A supplier of steering units and small robot joints needs a standard-size digital servo with metal gears. It turns a lever to the angle set by a radio receiver. The supplier's customer, a large maker of model kits, reopens the contract every year. The servo must therefore drop into existing mounts, and its bought items must be available from more than one source.

Levers get knocked and driven into their end stops at full power, and neither may break the servo. Vehicle bodies keep off water and most dust.

The maker is a small gear and plastics shop. Its finest gear cutter is module 0.3, and assembly is by hand.

| Need | Target or limit |
|---|---|
| Volume | 100,000 a year |
| Supply | 4.8 to 6.0 V, 3 A at most |
| Stall torque at 6 V | 1.5 N m |
| Lasting load | 0.5 N m (2.5 kg on a 20 mm lever) |
| Speed at 6 V | 375°/s |
| Side force at the shaft's tip | 75 N at stall |
| Travel on command | 60° each way for pulses of 900 to 2,100 µs |
| End stops | at least 75° each way, holding stall torque |
| Play at the output | 1° at most |
| Mass | 65 g at most |
| Mount cut-out | 41 × 20.7 mm |
| Mount dampers | four, 4.5 mm necks, nominally 49 × 10 mm apart |
| Below the mounting face | 30 mm at most |
| Above it, to the shaft's tip | 19 mm at most |
| Lever | 25-tooth spline, 5.9 mm across, M3 screw |
| Lead | at least 240 mm, three-way socket for 0.64 mm pins at 2.54 mm; its exit stands out 6 mm at most |

---

**What the lever asks of the inside**

Stall sets the strength. 1.5 N m on a 20 mm lever is 75 N, and I take that force at the very tip of the shaft. The cut-out sets the width: a 20.2 mm case leaves 0.5 mm in total, and 1.1 mm walls leave 18.0 mm for gears. Everything else is a matter of fitting power and ratio into that width.

**Three layers, gears on top**

A case split lengthwise would be simple to fill, but the split would run through both bearing seats and every pin hole. I stack three mouldings instead. Gears lie above a deck in the middle case. Motor, angle sensor and board hang below it.

The motor stands upright at the end away from the lead. The room there takes a 17 mm can, with about 0.3 mm to the nearest screw column at the open end. I buy a brushed motor, 17 × 18 mm, giving 18,700 rpm and 8.5 mN m at stall on a bare 6 V. It draws 2.97 A stalled. Lead and bridge let 2.6 A through, which leaves 7.44 mN m.

**270 to 1 in an 18 mm room**

375°/s is 62.5 rpm. I add a tenth for drag and the motor's tolerance, so the ratio must be near 270. With three meshes, at least one would need 6.5 to 1. A ten-tooth pinion at module 0.3 then asks for a 65-tooth wheel nearly 20 mm across, which does not fit. Four meshes do:

| Mesh | Module | Teeth | Centres, mm |
|---|---|---|---|
| Motor to gear 1 | 0.3 | 10 : 50 | 9.0 |
| Gear 1 to gear 2 | 0.3 | 12 : 51 | 9.45 |
| Gear 2 to gear 3 | 0.3 | 13 : 50 | 9.45 |
| Gear 3 to output | 0.4 | 13 : 43 | 11.2 |

At 75% efficiency the output gets 7.44 mN m × 270 × 0.75 = 1.51 N m, and it turns at 18,700 / 270 = 69 rpm.

Gears 1 and 3 share one pin. Gear 2 turns on another, which lands 0.45 mm from the motor's axis. Moving it aside would need at least 2.6 mm for pin and motor pinion to miss each other, and wheel 2 has only 0.8 mm to each side. So the deck rises in a hood over the motor pinion, the far pin stands on the hood, and wheel 2 is a bell that covers it.

**Which metal for which tooth**

The last mesh carries 1.5 N m / 8.6 mm = 174 N along the pitch line, or 186 N square to the flank. On 4 mm of face, Hertz's formula gives about 1,580 MPa at the pitch point. The third mesh carries 65 N on 2.1 mm and reaches about 1,500 MPa. Brass would yield at both, so these gears are hardened steel. Wheels 1 and 2 see 5 and 18 N, and I make them of brass, which cuts easily. On wheel 2 the same formula gives about 800 MPa at stall, past the yield of brass, so its flanks will bed in. Their wear is to be tested.

A hob cannot cut a pinion's teeth close beside a much larger wheel. Each compound gear is therefore two pieces: a steel pinion hobbed from end to end, with one end turned down to a toothed stub, and a wheel broached to take that stub. The bore is lapped after pressing.

The output gear has teeth, a spline, a keyed pocket and a bearing seat. At this volume I have it metal-injection moulded in stainless 420, then tapped, hardened to 48 HRC and ground on its two bearing fits.

**Carrying the shaft and the pins**

Two 6 × 10 × 2.5 ball bearings hold the output, with 8.8 mm between their middles. A lower bearing under the gear would add its width to the height. I put it inside the gear, on a spigot of the deck. At stall the spigot takes 186 × 6.55 / 8.8 = 138 N from the teeth and 75 × 6.65 / 8.8 = 57 N from the lever, 195 N if they line up. An 8 mm hub and five webs brace it. Where the hub meets the deck the stress is about 21 MPa, even with the webs ignored.

Both meshes of gear 3 push its pin the same way, with 174 + 65 = 239 N. Between bush faces 9.95 mm apart, a 2 mm pin sees about 600 MPa in bending. A 1.5 mm pin would see over 1,400 MPa. Hardened needle rollers serve as pins: 2 × 13.8 in two brass bushes, and 1.5 × 7.8 in moulded holes.

**Stops and the sense of angle**

A 2 mm spring pin stands in the output gear at 6.3 mm radius. At 90° each way it lands in a cradle in the top cover, where stall presses it with 1.5 / 0.0063 = 238 N. Landing at full speed adds the blow of the spinning rotor, which I have yet to work out. To keep it stiff, each stop is a buttress tied to the roof and side wall.

The potentiometer sits directly under the output. Driving it through a gear would add that mesh's backlash to the reading. An acetal coupler in the output gear grips the two flats of its shaft without play.

**Mouldings that share their heights**

All three case parts are PA6-GF30, injection moulded with 0.6° of draft on most walls. Lips 0.7 mm high locate them. One core forms the upper bearing seat and both pin holes, so that their spacing does not depend on how two mould parts meet. The meshes stay free if moulded centres close by 0.08 mm.

**Board and lead**

The board lies flat under the motor and is soldered to its terminals, so no motor wires are needed. It carries a controller, a 3.3 V regulator and an H-bridge, with all parts on top. The controller reads the bridge's current over a 10 mΩ resistor and limits it to 2.8 A, just above what a stall draws. That current drops only 28 mV there, so an amplifier raises the signal first. Three thin wires run to the potentiometer, 40 to 50 mm long, so that they can be soldered with the board beside the case. The 265 mm lead leaves through a soft grommet clamped between two mouldings.

**Building and opening it by hand**

1. From below: potentiometer, motor, then board with lead and grommet.
2. From above: both pins, gear 1, gear 2, output gear, gear 3. Wheel 3 overlaps its neighbours, so it goes in last.
3. Both covers close, and four 2 × 32 screws run from the base into 5.6 mm of thread in the top cover.

The same four screws open it. They free both covers at once, which is a nuisance when only the gears need grease.

**Check against the brief**

- **Stall torque:** 1.51 N m by calculation. It rests on 75% efficiency, so to be tested.
- **Speed:** 415°/s by calculation. The spare 40°/s has to cover the gears' drag and the motor's tolerance, so it may still fall short. To be tested. A motor of 17,000 rpm would give 377°/s, and even slight drag would use up the spare 2°/s. Mine is a tenth faster at the same stall torque. If that falls short, the motor needs a faster winding, for which a stall of 2.6 A leaves a little room below the 2.8 A limit. At 4.8 V expect about 330°/s and 1.2 N m.
- **Supply:** motor and board take 4.8 to 6.0 V. A stall draws 2.6 A. A sudden reversal at full speed would briefly draw about 5 A, but the limit holds it to 2.8 A. With 10 mA for the board, that makes 2.81 A of the 3 A allowed. The limit is part of the controller's program, which is still to be written, so to be tested.
- **Lasting 0.5 N m:** about 0.9 A, or 1.5 W in the motor's winding, in a closed plastic case. To be tested.
- **Side force:** the spigot's stress is low, 21 MPa against roughly 100 MPa for moist PA6-GF30, but I expect it to give about 0.05 mm. That and the bearings' static load are to be tested.
- **Travel and stops:** the stops meet their angle, at 90° each way. The 60° on command depends on the controller's program, which is still to be written and tested. Repeated stall against the stops, landings at full speed, and knocks on the lever, are to be tested.
- **Play:** missed. The teeth alone leave 0.6°, but with every fit taken up dry I estimate 1.25°. Tighter meshes would bind when moulded centres vary. Reaching 1° means 0.04 mm less backlash in the last mesh, and so seats machined after moulding and output teeth cut after sintering, both dear at this volume: would the buyer take 1.25°?
- **Mass:** met, 55.6 g.
- **Cut-out:** met by the case, 40.5 × 20.2 mm. The lead's exit adds 4.8 mm at one end, so that end goes in first, tilted.
- **Dampers:** met. The holes are 9.6 mm apart across the case, so each sits 0.2 mm inside nominal, which the rubber takes up.
- **Heights:** met, 27.0 mm below the mounting face and 16.9 mm above.
- **Lever:** met, 25 teeth, 5.9 mm, M3.
- **Lead:** met, 265 mm with the required socket; the exit stands out 4.8 mm.
- **Volume:** to be tested. The moulds and gear cutting are chosen for 100,000 a year, but assembly by hand has yet to be timed.
- **Sources:** bearings, pins and small screws are standard sizes. Second sources for the motor, potentiometer and long case screws are still to be confirmed.

Weak spots I accept: only the lead is sealed. There is no brake, and the output can be turned back when unpowered. The flank stresses at stall suit short peaks only. The lasting 0.5 N m brings the last mesh down to 1,580 / √3, about 910 MPa; wear at that load is to be tested.

One I do not accept: a lasting stall at 2.6 A puts about 14 W into the winding and can burn the motor. That could set a model alight, so the controller's limit drops to 0.9 A, the lasting load's current, before the winding overheats; a stall test has to set the time. There is no fuse, so nothing else guards the motor if the controller or the bridge fails. The board must therefore gain a fuse or thermal cut-out that carries 0.9 A for good but opens if a stall's full current lasts. Even 0.05 Ω there would cost about 2% of the stall torque, which has under 1% to spare, so the motor's winding must make that up.

The model below doesn't have the tighter last mesh that 1° of play asks for, nor that cut-out. It shows the board bare, so the fit of its parts has yet to be drawn. The buyer's answer on play holds up its release, as do the cut-out, the sum for the stops' blow, the controller's program with its current limits and the stall test.

design.py (build123d, millimetres) builds the pieces and their assembly, and ends with product, the parts list, where each made piece names the folder of its shop programs. Its other words: bodies: what moves as one, the first standing still; joins: how the copies of a body hold; joints: a tree, each at 0 in the pose drawn; stops: copies that meet at the end of a range; couples: gears, screws, belts and cables; cables: drawn only; order: each copy with the way it comes from, and how far; show: about six seconds of the product at work; yearly: how many are made in a year; spec: the ratings, loads, sizes and flows of such a product; drives: what moves each axis; tools: tool points with their payload; tolerances: datums, sizes and fits that matter, by piece. Part 1 of 2:

FILE: design.py
"""Standard-size digital servo with metal gears. The case lies along y with the lead at -y; the output stands along z."""

import math

from build123d import *


# ---- Case, outside. The three mouldings are drawn at their heights over the base.
CASE_W, CASE_L, CASE_R = 20.2, 40.5, 0.3
DRAFT = 0.6
LOWER_SEAM, UPPER_SEAM = 5.6, 27.0
BOTTOM_W, BOTTOM_L = 20.0, 40.3
BEVEL_H, BEVEL_IN = 3.0, 1.2
RECESS_R, RECESS_H = 2.7, 1.4
DIMPLE_D, DIMPLE_H, DIMPLE_Y, PIP_D, PIP_H = 2.8, 0.35, 0.9, 1.1, 0.2
SHOULDER, LEDGE_H, LEDGE_IN = 35.95, 0.2, 0.45
TURRET_D, DECK_W, DECK_TOP, DECK_DRAFT, BLEND_R = 19.8, 17.8, 38.0, 2, 3
PAD_FROM, PAD_TO, PAD_TOP = 1.5, 14.7, 38.5
BUMP_D, BUMP_Y, BUMP_BLEND = 5.2, 1.2, 0.3
ARC_D, ARC_Y, ARC_TOP, ARC_BLEND = 12.0, 10.8, 37.9, 1.5
BOSS_D, BOSS_TOP, STEP_D, STEP_TOP, SHAFT_HOLE = 13.2, 39.3, 11.3, 39.6, 6.3
EDGE_R = 0.2
LABEL_W, LABEL_L, LABEL_R, LABEL_T, LABEL_Y = 15.8, 10.4, 1.2, 0.1, 8.0
LABEL_MARGIN, LABEL_SEAT = 0.25, 38.2

# ---- Mounting tabs: the standard servo pattern, nominally 49 x 10
TAB_W, TAB_SPAN, TAB_T, TAB_R, TAB_DRAFT = 20.0, 56.0, 2.5, 2.0, 1
MOUNT_X, MOUNT_Y, MOUNT_D, MOUNT_SLOT = 9.6, 49.0, 4.5, 2.4
GUSSET_T, GUSSET_H, GUSSET_END, GUSSET_R = 0.8, 1.9, 27.0, 0.3
EJECTOR_D, EJECTOR_H, EJECTOR_Y = 2.6, 0.3, 25.0

# ---- Case screws
SCREW_X, SCREW_Y = 15.4, 35.2
SCREW_D, SCREW_HEAD_D, SCREW_HEAD_H = 2.0, 3.3, 1.3
SCREW_L, SCREW_THREAD_L = 32, 8  # 5.6 of thread in the top cover
SCREW_CLEAR, SCREW_PILOT, PILOT_DEPTH, COLUMN_R = 2.2, 1.8, 7.6, 2.0

# ---- Case, inside
WALL, TOP_WALL, INSIDE_R = 1.2, 1.1, 0.3
LIP_IN, LIP_T, LIP_H, LIP_PLAY = 0.8, 0.7, 0.7, 0.06
RIM = LIP_IN + LIP_T
FLOOR_Z = 22.8  # underside of the gear deck
FLOOR_TOP = FLOOR_Z + WALL
RIB_T, RIB_TOP = 0.9, 25.0
BRACE_T, BRACE_TOP, BRACE_HUB_D, BRACE_BLEND = 1.1, 26.8, 8.0, 0.8
LEAD_IN = 0.3
GEAR_ROOM, OUTPUT_ROOM = 0.3, 0.2  # round the tips of the teeth; less at the output gear, to spare the screw bosses beside it

# ---- Gear train: module, pinion teeth, wheel teeth, the shift that the pinion gains and the wheel loses, and the backlash of the mesh
# With the play on their pins, the meshes stay free when their moulded centres close by 0.08; the teeth leave 0.6 degrees of play at the output.
MESH_1 = (0.3, 10, 50, 0.45, 0.08)
MESH_2 = (0.3, 12, 51, 0.45, 0.08)
MESH_3 = (0.3, 13, 50, 0.4, 0.06)
MESH_4 = (0.4, 13, 43, 0.6, 0.06)
PRESSURE_ANGLE, PINION_SHARE = 20, 0.25  # the pinion's share of the backlash
TOPPING, ROOT_ROUND = 0.15, 0.3  # in modules: what a pinion's tips are shortened by, and the height of the round in a gap


def centres(mesh):
    module, pinion, wheel = mesh[:3]
    return module * (pinion + wheel) / 2


def ratio(mesh):
    return mesh[2] / mesh[1]


def infeed(module, thinning):
    """In modules: how much deeper the gaps are cut to thin the teeth, which gives the mate's tips more room too."""
    return thinning / (2 * module * math.tan(math.radians(PRESSURE_ANGLE)))


def pinion_of(mesh):
    """Module, teeth, shift as cut, and tip diameter."""
    module, teeth, _, shift, backlash = mesh
    return module, teeth, round(shift - infeed(module, PINION_SHARE * backlash), 3), round(module * (teeth + 2 + 2 * shift - 2 * TOPPING), 2)


def wheel_of(mesh):
    module, _, teeth, shift, backlash = mesh
    return module, teeth, round(-shift - infeed(module, (1 - PINION_SHARE) * backlash), 3), round(module * (teeth + 2 - 2 * shift), 2)


MOTOR_PINION, WHEEL_1 = pinion_of(MESH_1), wheel_of(MESH_1)
PINION_1, WHEEL_2 = pinion_of(MESH_2), wheel_of(MESH_2)
PINION_2, WHEEL_3 = pinion_of(MESH_3), wheel_of(MESH_3)
PINION_3, OUTPUT_WHEEL = pinion_of(MESH_4), wheel_of(MESH_4)

OUTPUT_Y = -10.2
CENTRE_Y = OUTPUT_Y + centres(MESH_4)
FAR_Y = CENTRE_Y + centres(MESH_3)
MOTOR_Y = CENTRE_Y + centres(MESH_1)

# ---- Compound gears: each steel pinion's end is turned down to a toothed stub, which is pressed into its wheel
CENTRE_PIN_D, FAR_PIN_D = 2.0, 1.5  # gear 3 bends the centre pin with 240 N at stall
GEAR_1_BORE, GEAR_2_BORE, GEAR_3_BORE, PRESS_BORE = CENTRE_PIN_D + 0.03, FAR_PIN_D + 0.03, CENTRE_PIN_D + 0.02, 1.485
PRESS = 0.03  # interference in plastic
STUB_PRESS = 0.02  # on the tips of a stub's teeth, whose flanks carry the torque; it closes the bore by less than 0.01
BREAK, TOOTH_CHAMFER = 0.1, 0.15
END_PLAY, FLOAT = 0.05, 0.2  # under each gear, and over each stack: 0.25 at least, for the scatter of two mouldings
GEAR_1_Z, WHEEL_1_T, PINION_1_L, STUB_1_D, PILOT_1_D = 25.45, 1.0, 3.2, 3.9, 3.35
BELL_Z, WHEEL_2_T, BELL_H, BELL_D, BELL_BORE, BELL_WEB = 26.85, 1.4, 5.75, 11.0, 9.0, 1.4
PINION_2_L, STUB_2_D, PILOT_2_D = 4.2, 4.2, 3.7
WHEEL_3_T, PINION_3_L, STUB_3_D, PILOT_3_D = 2.1, 6.45, 5.7, 5.1
MOTOR_PINION_Z, MOTOR_PINION_L = 24.8, 2.4
GEAR_2_Z = BELL_Z + BELL_H - BELL_WEB
GEAR_3_Z = GEAR_1_Z + PINION_1_L + END_PLAY
GEAR_3_TOP = GEAR_3_Z + PINION_3_L

# ---- Pins, their bushes and their bosses
CENTRE_PIN_Z, CENTRE_PIN_L, FAR_PIN_Z, FAR_PIN_L = 23.6, 13.8, 29.3, 7.8  # needle rollers to DIN 5402-3, never longer or thicker than this
PIN_END_ROOM = 0.3  # over the longest pin, for the scatter of two mouldings
BUSH_BORE, FAR_PIN_SLIP = CENTRE_PIN_D + 0.01, FAR_PIN_D + 0.03
BUSH_D, BUSH_L, BUSH_FLANGE_D, BUSH_FLANGE_T, BUSH_SEAT_D = 3.63, 1.8, 4.4, 0.3, 3.6
BUSH_BOSS_D, PIN_BOSS_D = 6.0, 4.2
HOOD_D, HOOD_ROOM_TOP = 7.4, 27.8
WHEEL_1_ROOM = WHEEL_1[3] / 2 + GEAR_ROOM
LOWER_BUSH_Z, UPPER_BUSH_Z = GEAR_1_Z - END_PLAY, GEAR_3_TOP + FLOAT

# ---- Output gear, on two MR106 ball bearings (6 x 10 x 2.5)
BEARING_BORE, BEARING_D, BEARING_W, RING_T = 6, 10, 2.5, 0.7
LOWER_BEARING_Z, UPPER_BEARING_Z = 27.2, 36.0
JOURNAL_D, SPIGOT_D, SEAT_D = BEARING_BORE - 0.005, BEARING_BORE - 0.01, BEARING_D - 0.01
OUTPUT_FLOAT = 0.15  # between the collar and the upper bearing
BEARING_BOSS_D, RELIEF_D, RELIEF_H, SPIGOT_FOOT_D = 12.4, 8.8, 0.2, 7.2
HUB_D, HUB_H, OUTPUT_T, COLLAR_D = 12.0, 1.5, 4.0, 6.6
SPLINE_TEETH, SPLINE_D, SPLINE_ROOT, SPLINE_LAND = 25, 5.9, 5.3, 0.12  # the 25T standard servo spline
SPLINE_FROM, SPLINE_TOP, SPLINE_CHAMFER = 39.6, 43.9, 0.35
HORN_THREAD, HORN_PITCH, HORN_DEPTH, HORN_SINK = 3, 0.5, 5.5, 3.5  # M3 for the lever's screw
STOP_RADIUS, STOP_PIN_D, STOP_PIN_L, STOP_DEPTH, TRAVEL = 6.3, 2, 5, 2.2, 90  # 240 N at stall
POST_FROM, POST_FACE, POST_L, POST_Z = BEARING_D / 2 + LEAD_IN, 0.5, 4.3, 33.2  # the stops stand clear of the upper seat's lead-in
POST_CORE_D, POST_CORE_X, POST_CORE_Y, POST_CORE_H = 1.4, 7.7, 3.2, 2.6
COUPLER_D, COUPLER_FLATS, COUPLER_T = 6.4, 5.0, 2.0
COUPLER_L = 5.4  # its ends stand back from the pocket's, which leaves room for the gate's vestige
COUPLER_SLIP = 0.01  # as moulded; the press closes the slot on the potentiometer's flats, along which it slides without play
OUTPUT_H = SPLINE_TOP - LOWER_BEARING_Z
COUPLER_Z = LOWER_BEARING_Z + BEARING_W + RELIEF_H
COLLAR_H = UPPER_BEARING_Z - OUTPUT_FLOAT - LOWER_BEARING_Z
OUTPUT_FACE = LOWER_BEARING_Z + HUB_H + OUTPUT_T

# ---- What the gear train's drawings hold closer than usual
HOLE_BAND, BEARING_SEAT_BAND = 0.035, 0.05  # plus or minus, on the moulded seats of pins and bushes, and of bearings
BORE_BAND, RUNOUT = 0.01, 0.04  # plus or minus on a lapped bore, and the zone of a gear's hole to its teeth

# ---- Motor: 17 mm can, two M1.6 holes in its face
MOTOR_D, MOTOR_L, MOTOR_CAP, MOTOR_BOSS_D, MOTOR_BOSS_H, MOTOR_SHAFT_D = 17, 18, 2, 5, 1.2, 1.5
MOTOR_REAR_H = 1.5  # the rear bearing, against which the board is soldered
MOTOR_SCREWS, MOTOR_THREAD, MOTOR_SCREW_L, MOTOR_SCREW_HOLE = 11.2, 1.6, 3, 1.8
TERMINALS, TERMINAL_W, TERMINAL_T, TERMINAL_L = 12, 1.2, 0.3, 2.9
CRADLE_Y, CRADLE_X, CRADLE_H = 3.2, 6.1, 9

# ---- Potentiometer
POT_W, POT_H, POT_BUSH_D, POT_BUSH_H, POT_SHAFT_D, POT_FLATS = 11, 4.6, 5, 1.8, 3.5, 2
POT_EAR_Y, POT_EAR_D, POT_EAR_T, POT_SCREW_D, POT_SCREW_L, POT_PILOT = 7.7, 3.8, 0.8, 1.7, 5, 1.45
POT_PIN_Y, POT_PIN_PITCH, POT_PIN_L, POT_RIB_H = -4.2, 2.5, 2.5, 2.5
POT_Z = FLOOR_Z - POT_H

# ---- Control board
BOARD_W, BOARD_L, BOARD_T, BOARD_NOTCH_X, BOARD_NOTCH_Y, BOARD_R = 16.4, 35.2, 0.8, 5.3, 15.2, 1
BOARD_Z = FLOOR_Z - MOTOR_L - MOTOR_REAR_H - BOARD_T
SHELF_Z = BOARD_Z - 0.3
TERMINAL_HOLE, LEAD_HOLE, POT_HOLE = 1.4, 0.8, 0.6
LEAD_PADS = [(-2, -14.2), (0, -14.2), (2, -14.2)]  # signal, plus, ground
POT_PADS = [(6.9, -12.4), (6.9, -10.6), (6.9, -8.8)]  # reference, wiper, ground
MOTOR_PADS = [(side * TERMINALS / 2, MOTOR_Y) for side in (-1, 1)]

# ---- Grommet, lead and plug
LEAD_Z, CORE_D = 4.3, 1.3
POT_WIRE_D, POT_WIRE_PITCH, POT_WIRE_BEND = 0.8, 1.0, 3
LOOP_X, LOOP_Y, LOOP_R, LOOP_FOOT = -2.2, -4.6, 4.2, 7.5  # the slack of the potentiometer's wires
FLANGE_W, FLANGE_H, FLANGE_T, FLANGE_R = 7.4, 4.2, 1.4, 0.5
NOSE_ROOT, NOSE_TIP, NOSE_L = (6.2, 3.3, 1.1), (5.3, 2.5, 1.0), 3.4
NOTCH_W, KEEPER_W, KEEPER_H, KEEPER_T = 5.4, 7.0, 3.4, 0.8
NOTCH_H = 2 * (LOWER_SEAM - LEAD_Z)
SQUEEZE = 0.15  # a side, a fifth of the neck's wall: the shut case clamps the neck on the lead
PLUG_W, PLUG_L, PLUG_T, PLUG_PITCH, PLUG_WAY = 7.9, 14, 2.6, 2.54, 1.7  # JR servo plug, for 0.64 square pins at 2.54
PLUG_AT = (-26.5, 29)

UP = (Align.CENTER, Align.CENTER, Align.MIN)
DOWN = (Align.CENTER, Align.CENTER, Align.MAX)


def level(z):
    return Plane.XY.offset(z)


def lean(height):
    """What a drafted wall loses over a height."""
    return height * math.tan(math.radians(DRAFT))


def drafted(plan, foot, top, angle=DRAFT):
    """A plan drawn from the height foot to the height top; its sides lean in by the angle."""
    with BuildPart() as prism:
        with BuildSketch(level(foot)):
            add(plan)
        extrude(amount=top - foot)
        draft(prism.faces().filter_by(Plane.XY, reverse=True), level(foot), angle if top > foot else -angle)
    return prism.part


def round_topped(plan, foot, top, angle):
    """A drafted plan with its upper edge rounded."""
    with BuildPart() as prism:
        add(drafted(plan, foot, top, angle))
        fillet(prism.edges().group_by(Axis.Z)[-1], EDGE_R)
    return prism.part


def hollow(plan, mouth, floor, angle=DRAFT):
    """The room that a core leaves, with a round where its walls meet its floor."""
    with BuildPart() as core:
        add(drafted(plan, mouth, floor, angle))
        fillet(core.edges().group_by(Axis.Z)[-1 if floor > mouth else 0], INSIDE_R)
    return core.part


def corner_blocks(radius):
    """Four blocks that run from round the case screws out past the corners."""
    reach = 12
    with BuildSketch() as blocks:
        with GridLocations(SCREW_X + reach - 2 * radius, SCREW_Y + reach - 2 * radius, 2, 2):
            RectangleRounded(reach, reach, radius)
    return blocks.sketch


def room(width, length, column=COLUMN_R):
    """The plan of the inside, between the walls and the four screw columns."""
    with BuildSketch() as plan:
        Rectangle(width, length)
        add(corner_blocks(column), mode=Mode.SUBTRACT)
        fillet([v for v in plan.vertices() if abs(v.X) > width / 2 - 0.01 or abs(v.Y) > length / 2 - 0.01], 2 * INSIDE_R)
    return plan.sketch


def lips(play=0.0):
    """The plan of the locating lips along the four sides; with play, of the rebates that take them."""
    with BuildSketch() as plan:
        Rectangle(CASE_W - 2 * (LIP_IN - play), CASE_L - 2 * (LIP_IN - play))
        Rectangle(CASE_W - 2 * (RIM + play), CASE_L - 2 * (RIM + play), mode=Mode.SUBTRACT)
        side = 2 * (COLUMN_R + 0.4 - play)
        with GridLocations(SCREW_X, SCREW_Y, 2, 2):
            Rectangle(side, side, mode=Mode.SUBTRACT)
    return plan.sketch


def deck_plan(inset=0.0):
    """The turret and the deck that runs from it to the label pad."""
    with BuildSketch() as plan:
        with Locations((0, OUTPUT_Y)):
            Circle(TURRET_D / 2 - inset)
            Rectangle(DECK_W - 2 * inset, PAD_TO - OUTPUT_Y - inset, align=(Align.CENTER, Align.MIN))
        fillet([v for v in plan.vertices() if OUTPUT_Y < v.Y < CENTRE_Y], BLEND_R + inset)
    return plan.sketch


def arc_plan():
    """The arc beyond the label pad, which runs out into the pad's end wall."""
    with BuildSketch() as plan:
        with Locations((0, ARC_Y)):
            Circle(ARC_D / 2)
        with Locations((0, PAD_TO - EDGE_R)):
            Rectangle(DECK_W - WALL, ARC_D, align=(Align.CENTER, Align.MAX))
        fillet([v for v in plan.vertices() if abs(v.X) < ARC_D / 2 and v.Y > ARC_Y], ARC_BLEND)
    return plan.sketch


def double_d(diameter, flats):
    with BuildSketch() as plan:
        Circle(diameter / 2)
        Rectangle(diameter, flats, mode=Mode.INTERSECT)
    return plan.sketch


def drafted_hole(diameter, depth, way=1, lead_in=0.0):
    """The room of a core pin that enters at z = 0, upward (way 1) or downward (-1)."""
    with BuildPart() as pin:
        with BuildSketch(Plane.XZ):
            mouth = [(diameter / 2 + lead_in, 0), (diameter / 2, way * lead_in)] if lead_in else [(diameter / 2, 0)]
            tip = diameter / 2 - (lean(depth) if depth > 3 else 0)
            Polygon((0, 0), *mouth, (tip, way * depth), (0, way * depth), align=None)
        revolve(axis=Axis.Z)
    return pin.part


def mounting_tabs():
    """Both tabs as one plate with a rounded upper edge, and their four keyhole slots."""
    with BuildPart() as tabs:
        with BuildSketch(mode=Mode.PRIVATE) as plate:
            RectangleRounded(TAB_W, TAB_SPAN, TAB_R)
        add(round_topped(plate.sketch, UPPER_SEAM, UPPER_SEAM + TAB_T, TAB_DRAFT))
        with BuildSketch(mode=Mode.PRIVATE) as keyholes:
            with GridLocations(MOUNT_X, MOUNT_Y, 2, 2):
                Circle(MOUNT_D / 2)
            with GridLocations(MOUNT_X, TAB_SPAN, 2, 2):
                Rectangle(MOUNT_SLOT, TAB_SPAN - MOUNT_Y)
        for keyhole in keyholes.faces():
            add(drafted(keyhole, UPPER_SEAM, UPPER_SEAM + TAB_T, -TAB_DRAFT), mode=Mode.SUBTRACT)
    return tabs.part


def gussets():
    """The rib on each tab, with a rounded back; it runs on into the tab and the end wall."""
    tab_top, wall = UPPER_SEAM + TAB_T, CASE_L / 2 - 0.1
    slope, under = GUSSET_H / (GUSSET_END - wall), 0.5
    with BuildPart() as ribs:
        with BuildSketch(Plane.YZ):
            Polygon((wall - under, tab_top - 2 * under), (GUSSET_END + under, tab_top - 2 * under),
                    (GUSSET_END + under, tab_top - under * slope), (wall - under, tab_top + GUSSET_H + under * slope), align=None)
        extrude(amount=GUSSET_T / 2, both=True)
        fillet(ribs.edges().sort_by(SortBy.LENGTH)[-2:], GUSSET_R)
        mirror(about=Plane.XZ)
    return ribs.part


def make_top_cover():
    ceiling, high_ceiling = SHOULDER - TOP_WALL, DECK_TOP - TOP_WALL
    ledge = SHOULDER - LEDGE_H
    with BuildPart() as cover:
        with BuildSketch(level(UPPER_SEAM)):
            RectangleRounded(CASE_W, CASE_L, CASE_R)
        extrude(amount=ledge - UPPER_SEAM, taper=DRAFT)
        fillet(cover.edges().group_by(Axis.Z)[-1], EDGE_R / 2)
        with BuildSketch(level(ledge)):
            Rectangle(CASE_W - 2 * LEDGE_IN, CASE_L - 2 * LEDGE_IN)
        extrude(amount=LEDGE_H, taper=20)

        # Turret, deck, label pad with its bump, and the arc beyond it
        add(drafted(deck_plan(), ledge, PAD_TOP, DECK_DRAFT))
        with BuildSketch(level(DECK_TOP)) as turret:
            with Locations((0, PAD_FROM)):
                Rectangle(CASE_L, CASE_L, align=(Align.CENTER, Align.MAX))
            with Locations((0, BUMP_Y)):
                Circle(BUMP_D / 2, mode=Mode.SUBTRACT)
            fillet([v for v in turret.vertices() if abs(v.X) < BUMP_D and v.Y > BUMP_Y], BUMP_BLEND)
        extrude(amount=PAD_TOP - DECK_TOP, mode=Mode.SUBTRACT)
        fillet(cover.edges().group_by(Axis.Z)[-1], EDGE_R)
        rim = cover.faces().filter_by_position(Axis.Z, DECK_TOP, DECK_TOP).filter_by(Plane.XY)[0].edges()
        fillet([e for e in rim if e.bounding_box().min.Y < BUMP_Y - BUMP_D / 2 - 1], EDGE_R)
        add(round_topped(arc_plan(), ledge, ARC_TOP, DECK_DRAFT))
        with BuildSketch(level(PAD_TOP)):
            with Locations((0, LABEL_Y)):
                RectangleRounded(LABEL_W + 2 * LABEL_MARGIN, LABEL_L + 2 * LABEL_MARGIN, LABEL_MARGIN)
        extrude(amount=LABEL_SEAT - PAD_TOP, taper=DECK_DRAFT, mode=Mode.SUBTRACT)

        # Stepped boss round the shaft
        for diameter, foot, top, edge in ((BOSS_D, DECK_TOP, BOSS_TOP, EDGE_R), (STEP_D, BOSS_TOP, STEP_TOP, EDGE_R / 2)):
            with BuildSketch(level(foot)):
                with Locations((0, OUTPUT_Y)):
                    Circle(diameter / 2)
            extrude(amount=top - foot, taper=DECK_DRAFT)
            fillet(cover.edges().group_by(Axis.Z)[-1], edge)

        # Mounting tabs with keyhole slots, gussets and ejector marks
        add(mounting_tabs())
        add(gussets())
        with Locations((0, -EJECTOR_Y, UPPER_SEAM), (0, EJECTOR_Y, UPPER_SEAM)):
            Cylinder(EJECTOR_D / 2, EJECTOR_H, align=UP, mode=Mode.SUBTRACT)

        skin = cover.part

        # Gear room, with rebates for the lips
        add(hollow(room(CASE_W - 2 * TOP_WALL, CASE_L - 2 * TOP_WALL), UPPER_SEAM, ceiling), mode=Mode.SUBTRACT)
        for y, radius, top in ((OUTPUT_Y, OUTPUT_WHEEL[3] / 2 + OUTPUT_ROOM, ceiling), (CENTRE_Y, WHEEL_3[3] / 2 + GEAR_ROOM, UPPER_BUSH_Z + GEAR_ROOM)):
            with BuildSketch(mode=Mode.PRIVATE) as wheel_room:
                with Locations((0, y)):
                    Circle(radius)
            add(drafted(wheel_room.sketch, UPPER_SEAM, top), mode=Mode.SUBTRACT)
        add(hollow(deck_plan(TOP_WALL), ceiling, high_ceiling), mode=Mode.SUBTRACT)
        with BuildSketch(level(ceiling)):
            with Locations((0, ARC_Y)):
                Circle(ARC_D / 2 - TOP_WALL)
        extrude(amount=ARC_TOP - SHOULDER, taper=DRAFT, mode=Mode.SUBTRACT)
        with BuildSketch(level(UPPER_SEAM)):
            add(lips(LIP_PLAY))
        extrude(amount=LIP_H + 0.1, mode=Mode.SUBTRACT)

        # Two stop buttresses, tied to the roof and the side walls; each cradles the stop pin
        with BuildSketch(level(high_ceiling)):
            with Locations((0, OUTPUT_Y + POST_FACE + POST_L / 2)):
                with GridLocations(2 * POST_FROM + CASE_W / 2, 0, 2, 1):
                    Rectangle(CASE_W / 2, POST_L)
        extrude(amount=POST_Z - high_ceiling, taper=DRAFT)
        add(skin, mode=Mode.INTERSECT)
        for x, y, diameter, depth in ((STOP_RADIUS, 0, STOP_PIN_D + 0.1, high_ceiling - POST_Z), (POST_CORE_X, POST_CORE_Y, POST_CORE_D, POST_CORE_H)):
            with Locations((-x, OUTPUT_Y + y, POST_Z), (x, OUTPUT_Y + y, POST_Z)):
                add(drafted_hole(diameter, depth), mode=Mode.SUBTRACT)

        # Bosses for the bearing and both pins, and the rib between them
        bush_seat, pin_seat = UPPER_BUSH_Z + BUSH_FLANGE_T, GEAR_2_Z + PINION_2_L + FLOAT
        for y, diameter, end in ((OUTPUT_Y, BEARING_BOSS_D, UPPER_BEARING_Z), (CENTRE_Y, BUSH_BOSS_D, bush_seat), (FAR_Y, PIN_BOSS_D, pin_seat)):
            with BuildSketch(level(high_ceiling)):
                with Locations((0, y)):
                    Circle(diameter / 2)
            extrude(amount=end - high_ceiling, taper=DECK_DRAFT)
        with Locations((0, (OUTPUT_Y + FAR_Y) / 2, high_ceiling)):
            Box(RIB_T, FAR_Y - OUTPUT_Y, high_ceiling - UPPER_BEARING_Z - 0.1, align=DOWN)

        # Seats and holes
        with Locations((0, OUTPUT_Y, UPPER_BEARING_Z)):
            add(drafted_hole(BEARING_D - PRESS, BEARING_W, lead_in=LEAD_IN), mode=Mode.SUBTRACT)
            Cylinder(RELIEF_D / 2, BEARING_W + RELIEF_H, align=UP, mode=Mode.SUBTRACT)
            Cylinder(SHAFT_HOLE / 2, STEP_TOP - UPPER_BEARING_Z, align=UP, mode=Mode.SUBTRACT)
        with Locations((0, CENTRE_Y, bush_seat)):
            add(drafted_hole(BUSH_SEAT_D, BUSH_L - BUSH_FLANGE_T, lead_in=LEAD_IN / 2), mode=Mode.SUBTRACT)
            Cylinder(CENTRE_PIN_D / 2 + 0.1, CENTRE_PIN_Z + CENTRE_PIN_L + PIN_END_ROOM - bush_seat, align=UP, mode=Mode.SUBTRACT)
        with Locations((0, FAR_Y, pin_seat)):
            add(drafted_hole(FAR_PIN_SLIP, FAR_PIN_Z + FAR_PIN_L + PIN_END_ROOM - pin_seat, lead_in=LEAD_IN / 2), mode=Mode.SUBTRACT)
        with Locations((0, 0, UPPER_SEAM)):
            with GridLocations(SCREW_X, SCREW_Y, 2, 2):
                add(drafted_hole(SCREW_PILOT, PILOT_DEPTH, lead_in=LEAD_IN), mode=Mode.SUBTRACT)
    return cover.part


def hood_room():
    """It centres the motor's boss and takes the pinion; it stands on z = 0."""
    return drafted_hole(MOTOR_BOSS_D + 0.02, HOOD_ROOM_TOP - FLOOR_Z, lead_in=LEAD_IN)


def brace_plan():
    """A hub under the spigot, and five webs that tie it to both side walls, the end wall and the two screw columns."""
    with BuildSketch() as plan:
        for x, y in ((CASE_W / 2 - WALL, OUTPUT_Y), (SCREW_X / 2, -SCREW_Y / 2), (0, WALL - CASE_L / 2)):
            with Locations(Location((0, OUTPUT_Y), math.degrees(math.atan2(y - OUTPUT_Y, x)))):
                Rectangle(math.hypot(x, y - OUTPUT_Y), BRACE_T, align=(Align.MIN, Align.CENTER))
        mirror(about=Plane.YZ)
        with Locations((0, OUTPUT_Y)):
            Circle(BRACE_HUB_D / 2)
        fillet([v for v in plan.vertices() if v.Y < OUTPUT_Y + BRACE_T and math.hypot(v.X, v.Y - OUTPUT_Y) < BRACE_HUB_D / 2 + 0.01], BRACE_BLEND)
    return plan.sketch


def make_middle_case():
    height = UPPER_SEAM - LOWER_SEAM
    with BuildPart() as case:
        with BuildSketch(level(LOWER_SEAM)):
            RectangleRounded(CASE_W, CASE_L, CASE_R)
        extrude(amount=height, taper=DRAFT)

        # Cored from both ends to the gear deck; lips above, rebates below
        add(hollow(room(CASE_W - 2 * WALL, CASE_L - 2 * WALL), LOWER_SEAM, FLOOR_Z), mode=Mode.SUBTRACT)
        add(hollow(room(CASE_W - 2 * RIM, CASE_L - 2 * RIM), UPPER_SEAM, FLOOR_TOP), mode=Mode.SUBTRACT)
        with BuildSketch(level(UPPER_SEAM)):
            add(lips())
        extrude(amount=LIP_H)
        with BuildSketch(level(LOWER_SEAM)):
            add(lips(LIP_PLAY))
            with Locations((0, -CASE_L / 2)):
                Rectangle(KEEPER_W + 0.6, 4 * WALL, mode=Mode.SUBTRACT)
        extrude(amount=LIP_H + 0.1, mode=Mode.SUBTRACT)

        # On the deck: braced spigot of the lower bearing, hood over the motor pinion with the far pin's boss, and ribs
        hood_top, pin_seat, bush_seat = HOOD_ROOM_TOP + WALL, GEAR_2_Z - END_PLAY, LOWER_BUSH_Z - BUSH_FLANGE_T
        for y, diameter, foot, top in ((OUTPUT_Y, SPIGOT_FOOT_D, BRACE_TOP, LOWER_BEARING_Z), (CENTRE_Y, BUSH_BOSS_D, FLOOR_TOP, bush_seat),
                                       (OUTPUT_Y + POT_EAR_Y, POT_EAR_D, FLOOR_TOP, RIB_TOP), (MOTOR_Y, HOOD_D, FLOOR_TOP, hood_top), (FAR_Y, PIN_BOSS_D, hood_top, pin_seat)):
            with BuildSketch(level(foot)):
                with Locations((0, y)):
                    Circle(diameter / 2)
            extrude(amount=top - foot, taper=DRAFT)
        with BuildSketch(mode=Mode.PRIVATE) as ribs:
            with Locations((0, CENTRE_Y)):
                Rectangle(CASE_W - 2 * WALL, RIB_T)
            with Locations((0, (OUTPUT_Y + MOTOR_Y) / 2)):
                Rectangle(RIB_T, MOTOR_Y - OUTPUT_Y)
        add(drafted(ribs.sketch, FLOOR_TOP, RIB_TOP))
        add(drafted(brace_plan(), FLOOR_TOP, BRACE_TOP))
        with BuildSketch(level(pin_seat)):
            with Locations((0, CENTRE_Y)):
                Circle(WHEEL_1_ROOM)
        extrude(amount=RIB_TOP - pin_seat, taper=DRAFT, mode=Mode.SUBTRACT)  # room for wheel 1, which opens the hood's window
        with Locations((0, OUTPUT_Y, LOWER_BEARING_Z)):
            Cylinder(SPIGOT_D / 2, BEARING_W - 0.1, align=UP)
        spigot_end = case.edges().filter_by(GeomType.CIRCLE).filter_by_position(Axis.Z, LOWER_BEARING_Z + BEARING_W - 0.1, LOWER_BEARING_Z + BEARING_W)
        chamfer(spigot_end, LEAD_IN)

        # Under the deck: the potentiometer's pocket and screw boss, and the motor's cradle
        with BuildSketch(level(FLOOR_Z)):
            with Locations((0, OUTPUT_Y)):
                with GridLocations(POT_W + RIB_T + 0.1, 0, 2, 1):
                    Rectangle(RIB_T, POT_W - 2)
        extrude(amount=-POT_RIB_H, taper=DRAFT)
        with BuildSketch(level(FLOOR_Z)):
            with Locations((0, OUTPUT_Y + POT_EAR_Y)):
                Circle(POT_EAR_D / 2)
        extrude(amount=POT_EAR_T - POT_H, taper=DRAFT)
        cradle_w = (CASE_W - WALL) / 2 - CRADLE_X
        with BuildSketch(level(FLOOR_Z)):
            with Locations((0, CRADLE_Y)):
                with GridLocations(2 * CRADLE_X + cradle_w, 0, 2, 1):
                    Rectangle(cradle_w, WALL)
        extrude(amount=-CRADLE_H, taper=DRAFT)

        # Seats and holes
        with Locations((0, OUTPUT_Y, FLOOR_Z)):
            add(drafted_hole(POT_BUSH_D + 0.06, POT_BUSH_H + 0.1, lead_in=LEAD_IN), mode=Mode.SUBTRACT)
            add(drafted_hole(POT_SHAFT_D + 0.5, COUPLER_Z - FLOOR_Z), mode=Mode.SUBTRACT)
        with Locations((0, OUTPUT_Y + POT_EAR_Y, POT_Z + POT_EAR_T)):
            add(drafted_hole(POT_PILOT, POT_SCREW_L - POT_EAR_T + 0.6, lead_in=LEAD_IN), mode=Mode.SUBTRACT)
        with Locations((0, MOTOR_Y, FLOOR_Z)):
            add(hood_room(), mode=Mode.SUBTRACT)
            with GridLocations(MOTOR_SCREWS, 0, 2, 1):
                Cylinder(MOTOR_SCREW_HOLE / 2, WALL, align=UP, mode=Mode.SUBTRACT)
        with Locations((0, CENTRE_Y, bush_seat)):
            add(drafted_hole(BUSH_SEAT_D, bush_seat - CENTRE_PIN_Z, -1, LEAD_IN / 2), mode=Mode.SUBTRACT)
        with Locations((0, FAR_Y, pin_seat)):
            add(drafted_hole(PRESS_BORE, pin_seat - FAR_PIN_Z, -1, LEAD_IN / 2), mode=Mode.SUBTRACT)
        for z, way in ((LOWER_SEAM, 1), (UPPER_SEAM, -1)):
            with Locations((0, 0, z)):
                with GridLocations(SCREW_X, SCREW_Y, 2, 2):
                    add(drafted_hole(SCREW_CLEAR + 2 * lean(height / 2), height / 2, way), mode=Mode.SUBTRACT)
    return case.part


def make_bottom_cover():
    upright = LOWER_SEAM - BEVEL_H
    bevel = math.degrees(math.atan(BEVEL_IN / BEVEL_H))
    inside_w, inside_l = CASE_W - 2 * RIM, CASE_L - 2 * RIM
    with BuildPart() as cover:
        with BuildSketch(level(LOWER_SEAM)):
            RectangleRounded(BOTTOM_W, BOTTOM_L, CASE_R)
        extrude(amount=-upright, taper=DRAFT)
        with BuildSketch(level(BEVEL_H)):
            RectangleRounded(BOTTOM_W - 2 * lean(upright), BOTTOM_L - 2 * lean(upright), CASE_R - lean(upright))
        with BuildSketch():
            RectangleRounded(BOTTOM_W - 2 * BEVEL_IN, BOTTOM_L - 2 * BEVEL_IN, CASE_R)
        loft(ruled=True)

        # Recesses for the screw heads, and the dimple with its pip
        for block in corner_blocks(RECESS_R).faces():
            add(drafted(block, 0, RECESS_H, DECK_DRAFT), mode=Mode.SUBTRACT)
        with Locations((0, DIMPLE_Y)):
            Cone(DIMPLE_D / 2, DIMPLE_D / 2 - DIMPLE_H, DIMPLE_H, align=UP, mode=Mode.SUBTRACT)
        with Locations((0, DIMPLE_Y, DIMPLE_H)):
            Cone(PIP_D / 2, PIP_D / 2 + 0.05, PIP_H, align=DOWN)

        # The backs of the four recesses are shelves just clear of the board
        add(drafted(room(inside_w, inside_l), LOWER_SEAM, SHELF_Z), mode=Mode.SUBTRACT)
        add(hollow(room(inside_w - 0.2, inside_l - 0.2, RECESS_R + WALL - 0.3), SHELF_Z, WALL, bevel / 2), mode=Mode.SUBTRACT)
        with BuildSketch(level(LOWER_SEAM)):
            add(lips())
            with Locations((0, -CASE_L / 2)):
                Rectangle(KEEPER_W + 0.8, 4 * WALL, mode=Mode.SUBTRACT)
        extrude(amount=LIP_H)

        # Notch for the grommet, and the screw holes
        with Locations((0, -BOTTOM_L / 2, LOWER_SEAM)):
            Box(NOTCH_W, 4 * WALL, NOTCH_H, align=DOWN, mode=Mode.SUBTRACT)
        with Locations((0, 0, RECESS_H)):
            with GridLocations(SCREW_X, SCREW_Y, 2, 2):
                add(drafted_hole(SCREW_CLEAR + 0.05, LOWER_SEAM - RECESS_H), mode=Mode.SUBTRACT)
    return cover.part


def make_label():
    with BuildPart() as label:
        with BuildSketch():
            RectangleRounded(LABEL_W, LABEL_L, LABEL_R)
        extrude(amount=LABEL_T)
    return label.part


def lead_slot():
    with BuildSketch() as slot:
        SlotOverall(3 * CORE_D, CORE_D)
    return slot.sketch


def make_grommet():
    """Its origin lies on the case's end wall; the nose points to -y."""
    neck = RIM + 0.05
    with BuildPart() as grommet:
        with BuildSketch(Plane.XZ):
            RectangleRounded(FLANGE_W, FLANGE_H, FLANGE_R)
        extrude(amount=FLANGE_T)
        fillet(grommet.faces().sort_by(Axis.Y)[0].edges(), EDGE_R)
        with BuildSketch(Plane.XZ.offset(FLANGE_T)):
            RectangleRounded(*NOSE_ROOT)
        with BuildSketch(Plane.XZ.offset(FLANGE_T + NOSE_L)):
            RectangleRounded(*NOSE_TIP)
        loft(ruled=True)
        with BuildSketch(Plane.XZ):
            RectangleRounded(NOTCH_W + 2 * SQUEEZE, NOTCH_H + 2 * SQUEEZE, EDGE_R)
        extrude(amount=-neck)
        with BuildSketch(Plane.XZ.offset(-neck)):
            RectangleRounded(KEEPER_W, KEEPER_H, FLANGE_R)
        extrude(amount=-KEEPER_T)
        with BuildSketch(Plane.XZ):
            add(lead_slot())
        extrude(amount=FLANGE_T + NOSE_L, both=True, mode=Mode.SUBTRACT)
    return grommet.part


def flank(gear, tip=None):
    """Radius and half angle of a tooth's involute flank, from its foot to the tip diameter."""
    module, teeth, shift, tip_d = gear
    angle, pitch = math.radians(PRESSURE_ANGLE), module * teeth / 2
    base, top = pitch * math.cos(angle), (tip or tip_d) / 2
    foot = max(base, pitch - module * (1.25 - ROOT_ROUND - shift))
    at_base = (math.pi / 2 + 2 * shift * math.tan(angle)) / teeth + math.tan(angle) - angle
    points = []
    for share in (0, 0.2, 0.5, 1):
        radius = foot + (top - foot) * share
        roll = math.acos(base / radius)
        points.append((radius, math.degrees(at_base - math.tan(roll) + roll)))
    return points


def polar(radius, angle):
    return radius * math.cos(math.radians(angle)), radius * math.sin(math.radians(angle))


def toothed(gear, tip=None):
    """The outline of a spur gear with a tooth on +x."""
    module, teeth, shift, _ = gear
    root, side, step = module * (teeth / 2 - 1.25 + shift), flank(gear, tip), 360 / teeth
    (foot, wide), (top, narrow), heel = side[0], side[-1], root + ROOT_ROUND * module
    with BuildLine() as tooth:
        for way in (-1, 1):
            Spline([polar(radius, way * half) for radius, half in side])
            if foot > heel + 0.001:
                Line(polar(heel, way * wide), polar(foot, way * wide))
        CenterArc((0, 0), top, -narrow, 2 * narrow)
        ThreePointArc(polar(heel, wide), polar(root, step / 2), polar(heel, step - wide))
    with BuildSketch() as outline:
        make_face([edge.rotate(Axis.Z, k * step) for k in range(teeth) for edge in tooth.edges()])
    return outline.sketch


def pinion_profile(gear, length, stub_d=None, stub_l=0.0):
    """Diameter and height along a pinion's turned blank, from its stub's end."""
    tip, first = gear[3], stub_d or gear[3]
    stub = [(stub_d, stub_l), (tip, stub_l)] if stub_d else []
    return [(first - 2 * TOOTH_CHAMFER, 0), (first, TOOTH_CHAMFER), *stub, (tip, length - TOOTH_CHAMFER), (tip - 2 * TOOTH_CHAMFER, length)]


def pinion(gear, profile, bore):
    length = profile[-1][1]
    with BuildPart() as part:
        with BuildSketch(Plane.XZ):
            mouth = bore / 2 + BREAK
            Polygon(*[(d / 2, z) for d, z in profile], (mouth, length), (bore / 2, length - BREAK), (bore / 2, BREAK), (mouth, 0), align=None)
        revolve(axis=Axis.Z)
        with BuildSketch():
            add(toothed(gear, gear[3] + 0.04))
        extrude(amount=length, mode=Mode.INTERSECT)
    return part.part


def stub_hole(gear, stub_d, pilot_d):
    """The broached hole that grips a pinion's stub."""
    with BuildSketch() as hole:
        add(toothed(gear, stub_d - STUB_PRESS))
        Circle(pilot_d / 2)
    return hole.sketch


def flat_wheel(gear, thickness, hole):
    with BuildPart() as part:
        with BuildSketch():
            add(toothed(gear))
            add(hole, mode=Mode.SUBTRACT)
        extrude(amount=thickness)
    return part.part


MOTOR_PINION_PROFILE = pinion_profile(MOTOR_PINION, MOTOR_PINION_L)
PINION_1_PROFILE = pinion_profile(PINION_1, PINION_1_L, STUB_1_D, WHEEL_1_T)
PINION_2_PROFILE = pinion_profile(PINION_2, PINION_2_L, STUB_2_D, BELL_WEB)
PINION_3_PROFILE = pinion_profile(PINION_3, PINION_3_L, STUB_3_D, WHEEL_3_T)


def make_motor_pinion():
    return pinion(MOTOR_PINION, MOTOR_PINION_PROFILE, PRESS_BORE)


def make_pinion_1():
    return pinion(PINION_1, PINION_1_PROFILE, GEAR_1_BORE)


def make_pinion_2():
    return pinion(PINION_2, PINION_2_PROFILE, GEAR_2_BORE)


def make_pinion_3():
    return pinion(PINION_3, PINION_3_PROFILE, GEAR_3_BORE)


def make_wheel_1():
    return flat_wheel(WHEEL_1, WHEEL_1_T, stub_hole(PINION_1, STUB_1_D, PILOT_1_D))


def make_wheel_2():
    """A bell that covers the hood over the motor pinion."""
    with BuildPart() as bell:
        with BuildSketch():
            add(toothed(WHEEL_2))
        extrude(amount=WHEEL_2_T)
        Cylinder(BELL_D / 2, BELL_H, align=UP)
        chamfer(bell.edges().group_by(Axis.Z)[-1], LEAD_IN)
        Cylinder(BELL_BORE / 2, BELL_H - BELL_WEB, align=UP, mode=Mode.SUBTRACT)
        with BuildSketch():
            add(stub_hole(PINION_2, STUB_2_D, PILOT_2_D))
        extrude(amount=BELL_H, mode=Mode.SUBTRACT)
    return bell.part


def make_wheel_3():
    return flat_wheel(WHEEL_3, WHEEL_3_T, stub_hole(PINION_3, STUB_3_D, PILOT_3_D))


def spline():
    """The splined end of the output, standing on z = 0; it is straight, like the levers that fit it."""
    length, step = SPLINE_TOP - SPLINE_FROM, 360 / SPLINE_TEETH
    land = math.degrees(SPLINE_LAND / SPLINE_D)
    corners = ((SPLINE_ROOT, land - step / 2), (SPLINE_D, -land), (SPLINE_D, land), (SPLINE_ROOT, step / 2 - land))
    with BuildPart() as end:
        with BuildSketch():
            Polygon(*[polar(d / 2, k * step + angle) for k in range(SPLINE_TEETH) for d, angle in corners], align=None)
        extrude(amount=length)
        with BuildSketch(Plane.XZ):
            edge = SPLINE_D / 2 - SPLINE_CHAMFER
            Polygon((edge, length), (edge + 1, length - 1), (edge + 1, length), align=None)
        revolve(axis=Axis.Z, mode=Mode.SUBTRACT)
    return end.part


def make_output_gear():
    journal = SPLINE_FROM - LOWER_BEARING_Z
    with BuildPart() as gear:
        Cylinder(HUB_D / 2, HUB_H, align=UP)
        with BuildSketch(level(HUB_H)):
            add(toothed(OUTPUT_WHEEL))
        extrude(amount=OUTPUT_T)
        Cylinder(COLLAR_D / 2, COLLAR_H, align=UP)
        Cylinder(JOURNAL_D / 2, journal, align=UP)
        with Locations((0, 0, journal)):
            add(spline())

        # From below: seat of the lower bearing and the coupler's keyed pocket
        add(drafted_hole(SEAT_D, BEARING_W, lead_in=LEAD_IN), mode=Mode.SUBTRACT)
        Cylinder(RELIEF_D / 2, BEARING_W + RELIEF_H, align=UP, mode=Mode.SUBTRACT)
        with BuildSketch(level(BEARING_W + RELIEF_H)):
            add(double_d(COUPLER_D, COUPLER_FLATS))
        extrude(amount=COUPLER_T, mode=Mode.SUBTRACT)

        # Tapped hole for the lever's screw, and the stop pin's hole
        Cylinder((HORN_THREAD - HORN_PITCH) / 2, OUTPUT_H, align=UP, mode=Mode.SUBTRACT)
        with Locations((0, 0, OUTPUT_H)):
            CounterSinkHole(HORN_THREAD / 2, HORN_SINK / 2, HORN_DEPTH, 90)
        with Locations((0, -STOP_RADIUS, HUB_H + OUTPUT_T)):
            Cylinder(STOP_PIN_D / 2, STOP_DEPTH, align=DOWN, mode=Mode.SUBTRACT)
    return gear.part


def make_coupler():
    with BuildPart() as coupler:
        with BuildSketch():
            add(double_d(COUPLER_D + PRESS, COUPLER_FLATS + PRESS))
            Rectangle(COUPLER_L, COUPLER_D, mode=Mode.INTERSECT)
        extrude(amount=COUPLER_T)
        chamfer(coupler.edges().group_by(Axis.Z)[-1], LEAD_IN)
        with BuildSketch():
            add(double_d(POT_SHAFT_D + 0.1, POT_FLATS + COUPLER_SLIP))
        extrude(amount=COUPLER_T, mode=Mode.SUBTRACT)
        chamfer(coupler.faces().sort_by(Axis.Z)[0].inner_wires()[0].edges(), LEAD_IN)
    return coupler.part


def make_pin_bush():
    """Its thrust face lies on z = 0. The shank is knurled."""
    with BuildPart() as bush:
        Cylinder(BUSH_FLANGE_D / 2, BUSH_FLANGE_T, align=UP)
        Cylinder(BUSH_D / 2, BUSH_L, align=UP)
        chamfer(bush.edges().group_by(Axis.Z)[-1], 2 * BREAK)
        Cylinder(BUSH_BORE / 2, BUSH_L, align=UP, mode=Mode.SUBTRACT)
    return bush.part


def board_outline():
    with BuildSketch() as outline:
        Rectangle(BOARD_W, 2 * BOARD_NOTCH_Y)
        Rectangle(2 * BOARD_NOTCH_X, BOARD_L)
        fillet(outline.vertices(), BOARD_R)
    return outline.sketch


def make_control_board():
    with BuildPart() as board:
        with BuildSketch():
            add(board_outline())
            for pads, hole in ((MOTOR_PADS, TERMINAL_HOLE), (LEAD_PADS, LEAD_HOLE), (POT_PADS, POT_HOLE)):
                with Locations(*pads):
                    Circle(hole / 2, mode=Mode.SUBTRACT)
        extrude(amount=BOARD_T)
    return board.part

# ---- Bought parts

def make_motor():
    """Its face lies on z = 0."""
    with BuildPart() as motor:
        Cylinder(MOTOR_D / 2, MOTOR_L - MOTOR_CAP, align=DOWN)
        fillet(motor.edges().group_by(Axis.Z)[-1], 0.7)
        Cylinder(MOTOR_D / 2 - 0.4, MOTOR_L, align=DOWN)  # brush cap
        Cylinder(MOTOR_BOSS_D / 2, MOTOR_BOSS_H, align=UP)
        with Locations((0, 0, -MOTOR_L)):
            Cylinder(MOTOR_BOSS_D / 2, MOTOR_REAR_H, align=DOWN)  # rear bearing
            with GridLocations(TERMINALS, 0, 2, 1):
                Box(TERMINAL_T, TERMINAL_W, TERMINAL_L, align=DOWN)
        with GridLocations(MOTOR_SCREWS, 0, 2, 1):
            Cylinder(MOTOR_THREAD / 2, MOTOR_SCREW_L, align=DOWN, mode=Mode.SUBTRACT)
        with Locations((0, 0, MOTOR_BOSS_H)):
            Cylinder(MOTOR_SHAFT_D / 2 + 0.02, MOTOR_L, align=DOWN, mode=Mode.SUBTRACT)
    return motor.part


def make_motor_shaft():
    foot = MOTOR_BOSS_H - MOTOR_L + END_PLAY
    with BuildPart() as shaft:
        with Locations((0, 0, foot)):
            Cylinder(MOTOR_SHAFT_D / 2, MOTOR_PINION_Z + MOTOR_PINION_L - FLOOR_Z - foot, align=UP)
        chamfer(shaft.edges().group_by(Axis.Z)[-1], BREAK)
    return shaft.part


def make_potentiometer():
    """Its face lies on z = 0."""
    with BuildPart() as pot:
        with BuildSketch():
            RectangleRounded(POT_W, POT_W, 0.8)
        extrude(amount=-POT_H)
        Cylinder(POT_BUSH_D / 2, POT_BUSH_H, align=UP)
        with BuildSketch(level(-POT_H)):
            with Locations((0, POT_EAR_Y / 2)):
                SlotCenterToCenter(POT_EAR_Y, POT_EAR_D, rotation=90)
            with Locations((0, POT_EAR_Y)):
                Circle(POT_SCREW_D / 2 + 0.1, mode=Mode.SUBTRACT)
        extrude(amount=POT_EAR_T)
        with Locations((0, POT_PIN_Y, -POT_H)):
            with GridLocations(POT_PIN_PITCH, 0, 3, 1):
                Box(0.9, 0.3, POT_PIN_L, align=DOWN)
        with Locations((0, 0, POT_BUSH_H)):
            Cylinder(POT_SHAFT_D / 2 + 0.02, POT_H, align=DOWN, mode=Mode.SUBTRACT)
    return pot.part


def make_potentiometer_shaft():
    foot, neck = POT_BUSH_H - POT_H + END_PLAY, COUPLER_Z - RELIEF_H - FLOOR_Z
    with BuildPart() as shaft:
        with Locations((0, 0, foot)):
            Cylinder(POT_SHAFT_D / 2, neck - foot, align=UP)
        with BuildSketch(level(neck)):
            add(double_d(POT_SHAFT_D, POT_FLATS))
        extrude(amount=COUPLER_T)
        chamfer(shaft.edges().group_by(Axis.Z)[-1], 2 * BREAK)
    return shaft.part


def ring(bore, outside):
    with BuildPart() as part:
        with BuildSketch():
            Circle(outside / 2)
            Circle(bore / 2, mode=Mode.SUBTRACT)
        extrude(amount=BEARING_W)
        chamfer(part.edges().filter_by(GeomType.CIRCLE), BREAK)
    return part.part


def make_bearing_inner_ring():
    return ring(BEARING_BORE, BEARING_BORE + 2 * RING_T)


def make_bearing_outer_ring():
    with BuildPart() as part:
        add(ring(BEARING_D - 2 * RING_T, BEARING_D))
        with BuildSketch(level(0.2)):
            Circle(BEARING_D / 2 - RING_T / 2)
            Circle(BEARING_BORE / 2 + RING_T + 0.02, mode=Mode.SUBTRACT)
        extrude(amount=BEARING_W - 0.4)
    return part.part


def needle_roller(diameter, length):
    with BuildPart() as pin:
        Cylinder(diameter / 2, length, align=UP)
        chamfer(pin.edges().filter_by(GeomType.CIRCLE), 0.15)
    return pin.part


def make_centre_pin():
    return needle_roller(CENTRE_PIN_D, CENTRE_PIN_L)


def make_far_pin():
    return needle_roller(FAR_PIN_D, FAR_PIN_L)


def make_stop_pin():
    """A slotted spring pin, nearly shut as it sits in its hole; the slot faces -y, away from both stops' thrust."""
    with BuildPart() as pin:
        with BuildSketch():
            Circle((STOP_PIN_D + PRESS) / 2)
            Circle(0.3 * STOP_PIN_D, mode=Mode.SUBTRACT)
        extrude(amount=STOP_PIN_L)
        chamfer(pin.edges().filter_by(GeomType.CIRCLE).group_by(SortBy.RADIUS)[-1], 2 * BREAK)
        Box(BREAK, STOP_PIN_D, STOP_PIN_L, align=(Align.CENTER, Align.MAX, Align.MIN), mode=Mode.SUBTRACT)
    return pin.part


def pan_screw(d, length, head_d, head_h, tip_d, tip_l):
    """A pan head with a cross recess; it bears on z = 0."""
    with BuildPart() as screw:
        Cylinder(head_d / 2, head_h, align=UP)
        fillet(screw.edges().group_by(Axis.Z)[-1], head_h / 2)
        Cylinder(d / 2, length - tip_l, align=DOWN)
        with Locations((0, 0, -length)):
            Cone(tip_d / 2, d / 2, tip_l, align=UP)
        for plane in (Plane.XZ, Plane.YZ):
            with BuildSketch(plane):
                Polygon((-0.35 * head_d, head_h), (-0.12 * head_d, 0.2), (0.12 * head_d, 0.2), (0.35 * head_d, head_h), align=None)
            extrude(amount=0.09 * head_d, both=True, mode=Mode.SUBTRACT)
        with BuildSketch(level(head_h)):
            RegularPolygon(0.28 * head_d, 4)
        extrude(amount=0.2 - head_h, taper=15, mode=Mode.SUBTRACT)  # the recess opens out between its wings
    return screw.part


def make_case_screw():
    return pan_screw(SCREW_D, SCREW_L, SCREW_HEAD_D, SCREW_HEAD_H, 1.4, 0.5)


def make_motor_screw():
    return pan_screw(MOTOR_THREAD, MOTOR_SCREW_L, 3.2, 1.3, 1.2, 0.2)


def make_potentiometer_screw():
    return pan_screw(POT_SCREW_D, POT_SCREW_L, 3.2, 1.4, 0.3, 1.36)


def make_plug():
    """The lead enters at y = 0 and the pins at -y; two bevelled edges key it."""
    with BuildPart() as plug:
        Box(PLUG_W, PLUG_L, PLUG_T, align=(Align.CENTER, Align.MAX, Align.CENTER))
        chamfer(plug.edges().filter_by(Axis.Y).group_by(Axis.Z)[0], 0.5)
        with GridLocations(PLUG_PITCH, 0, 3, 1):
            Box(PLUG_WAY, PLUG_L - 1, PLUG_WAY, align=(Align.CENTER, Align.MAX, Align.CENTER), mode=Mode.SUBTRACT)
            Box(0.9, PLUG_L, 0.9, align=(Align.CENTER, Align.MAX, Align.CENTER), mode=Mode.SUBTRACT)
            with Locations((0, -0.6 * PLUG_L, 0)):
                Box(1.4, 2.5, PLUG_T, align=UP, mode=Mode.SUBTRACT)  # latch windows
    return plug.part


def make_plug_contact():
    with BuildPart() as contact:
        with BuildSketch(Plane.XZ.offset(2)):
            Rectangle(PLUG_WAY, PLUG_WAY)
            Rectangle(CORE_D + 0.04, CORE_D + 0.04, mode=Mode.SUBTRACT)
        extrude(amount=PLUG_L - 3)
    return contact.part


def meshing(turn, teeth, toward, mate_teeth):
    """The angle at which a gear stands in mesh with one that is turned by `turn` and sees it in the direction `toward`."""
    share = (toward - turn) * teeth / 360
    return (toward + 180 - (0.5 - share) * 360 / mate_teeth) % (360 / mate_teeth)


TURN_3 = meshing(0, OUTPUT_WHEEL[1], 90, PINION_3[1])
TURN_2 = meshing(TURN_3, WHEEL_3[1], 90, PINION_2[1])
TURN_1 = meshing(TURN_2, WHEEL_2[1], -90, PINION_1[1])
TURN_MOTOR = meshing(TURN_1, WHEEL_1[1], 90, MOTOR_PINION[1])
SCREW_PLACES = [(sx * SCREW_X / 2, sy * SCREW_Y / 2) for sy in (-1, 1) for sx in (-1, 1)]

if __name__ == "__main__":
    bush, inner_ring, outer_ring = make_pin_bush(), make_bearing_inner_ring(), make_bearing_outer_ring()
    case_screw, motor_screw, contact = make_case_screw(), make_motor_screw(), make_plug_contact()
    assembly = Compound(children=[
        Location() * make_middle_case(),  # Middle case-1
        Location() * make_top_cover(),  # Top cover-1
        Location() * make_bottom_cover(),  # Bottom cover-1
        Location((0, LABEL_Y, LABEL_SEAT)) * make_label(),  # Label-1
        Location((0, -CASE_L / 2, LEAD_Z)) * make_grommet(),  # Grommet-1
        *[Location((x, y, RECESS_H), (180, 0, 0)) * case_screw for x, y in SCREW_PLACES],  # Case screw
        Location((0, MOTOR_Y, FLOOR_Z)) * make_motor(),  # Motor-1
        Location((0, MOTOR_Y, FLOOR_Z)) * make_motor_shaft(),  # Motor shaft-1
        *[Location((side * MOTOR_SCREWS / 2, MOTOR_Y, FLOOR_TOP)) * motor_screw for side in (-1, 1)],  # Motor screw
        Location((0, MOTOR_Y, MOTOR_PINION_Z), TURN_MOTOR) * make_motor_pinion(),  # Motor pinion-1
        Location((0, CENTRE_Y, LOWER_BUSH_Z), (180, 0, 0)) * bush,  # Pin bush-1
        Location((0, CENTRE_Y, UPPER_BUSH_Z)) * bush,  # Pin bush-2
        Location((0, CENTRE_Y, CENTRE_PIN_Z)) * make_centre_pin(),  # Centre pin-1
        Location((0, FAR_Y, FAR_PIN_Z)) * make_far_pin(),  # Far pin-1
        Location((0, CENTRE_Y, GEAR_1_Z), TURN_1) * make_wheel_1(),  # Wheel 1-1
        Location((0, CENTRE_Y, GEAR_1_Z), TURN_1) * make_pinion_1(),  # Pinion 1-1
        Location((0, FAR_Y, BELL_Z), TURN_2) * make_wheel_2(),  # Wheel 2-1
        Location((0, FAR_Y, GEAR_2_Z), TURN_2) * make_pinion_2(),  # Pinion 2-1
        Location((0, CENTRE_Y, GEAR_3_TOP - WHEEL_3_T), TURN_3) * make_wheel_3(),  # Wheel 3-1
        Location((0, CENTRE_Y, GEAR_3_TOP), (180, 0, -TURN_3)) * make_pinion_3(),  # Pinion 3-1
        Location((0, OUTPUT_Y, LOWER_BEARING_Z)) * make_output_gear(),  # Output gear-1
        Location((0, OUTPUT_Y - STOP_RADIUS, OUTPUT_FACE - STOP_DEPTH)) * make_stop_pin(),  # Stop pin-1
        Location((0, OUTPUT_Y, COUPLER_Z)) * make_coupler(),  # Coupler-1
        *[Location((0, OUTPUT_Y, z)) * inner_ring for z in (LOWER_BEARING_Z, UPPER_BEARING_Z)],  # Bearing inner ring
        *[Location((0, OUTPUT_Y, z)) * outer_ring for z in (LOWER_BEARING_Z, UPPER_BEARING_Z)],  # Bearing outer ring
        Location((0, OUTPUT_Y, FLOOR_Z)) * make_potentiometer(),  # Potentiometer-1
        Location((0, OUTPUT_Y, FLOOR_Z)) * make_potentiometer_shaft(),  # Potentiometer shaft-1
        Location((0, OUTPUT_Y + POT_EAR_Y, POT_Z), (180, 0, 0)) * make_potentiometer_screw(),  # Potentiometer screw-1
        Location((0, 0, BOARD_Z)) * make_control_board(),  # Control board-1
        Location((*PLUG_AT, PLUG_T / 2)) * make_plug(),  # Plug-1
        *[Location((PLUG_AT[0] + k * PLUG_PITCH, PLUG_AT[1], PLUG_T / 2)) * contact for k in (-1, 0, 1)],  # Plug contact
    ])


def lead_core(place):
    """The way of one core of the 265 mm lead: from its pad, out through the grommet, on edge round a loose coil, and into the plug."""
    pad_x, pad_y = LEAD_PADS[place + 1]
    x, y = PLUG_AT
    way = [["frame", [pad_x, pad_y, BOARD_Z + BOARD_T + 0.6], [0, -1, 0.05]]]
    stations = [(0, -18.4, LEAD_Z, -90, 0), (0, -25, LEAD_Z, -90, 0), (0, -30, LEAD_Z, -90, 0), (-6.3, -36.3, 3.6, 180, 50), (-12.6, -30, 2.6, 90, 90),
                (-11.5, -10, 2, 90, 90), (-11.5, 44, 2, 90, 90), (-25, 57.5, 2, 180, 90), (-38.5, 44, 2, -90, 90), (-38.5, 18, 2, -90, 90),
                (-26.5, 6, 2, 0, 90), (-14.5, 18, 2, 90, 90), (-14.5, 38, 2, 90, 90), (x + 6, y + 15, 2, 180, 60), (x, y + 8, 1.6, -90, 15)]
    for sx, sy, sz, heading, roll in stations:
        (ahead_x, ahead_y), (flat, up) = polar(1, heading), polar(place * CORE_D, roll)
        way.append(["frame", [sx - ahead_y * flat, sy + ahead_x * flat, sz + up], [ahead_x, ahead_y, 0]])
    return way + [["frame", [x + place * PLUG_PITCH, y - d, PLUG_T / 2], [0, -1, 0]] for d in (0, 3)]
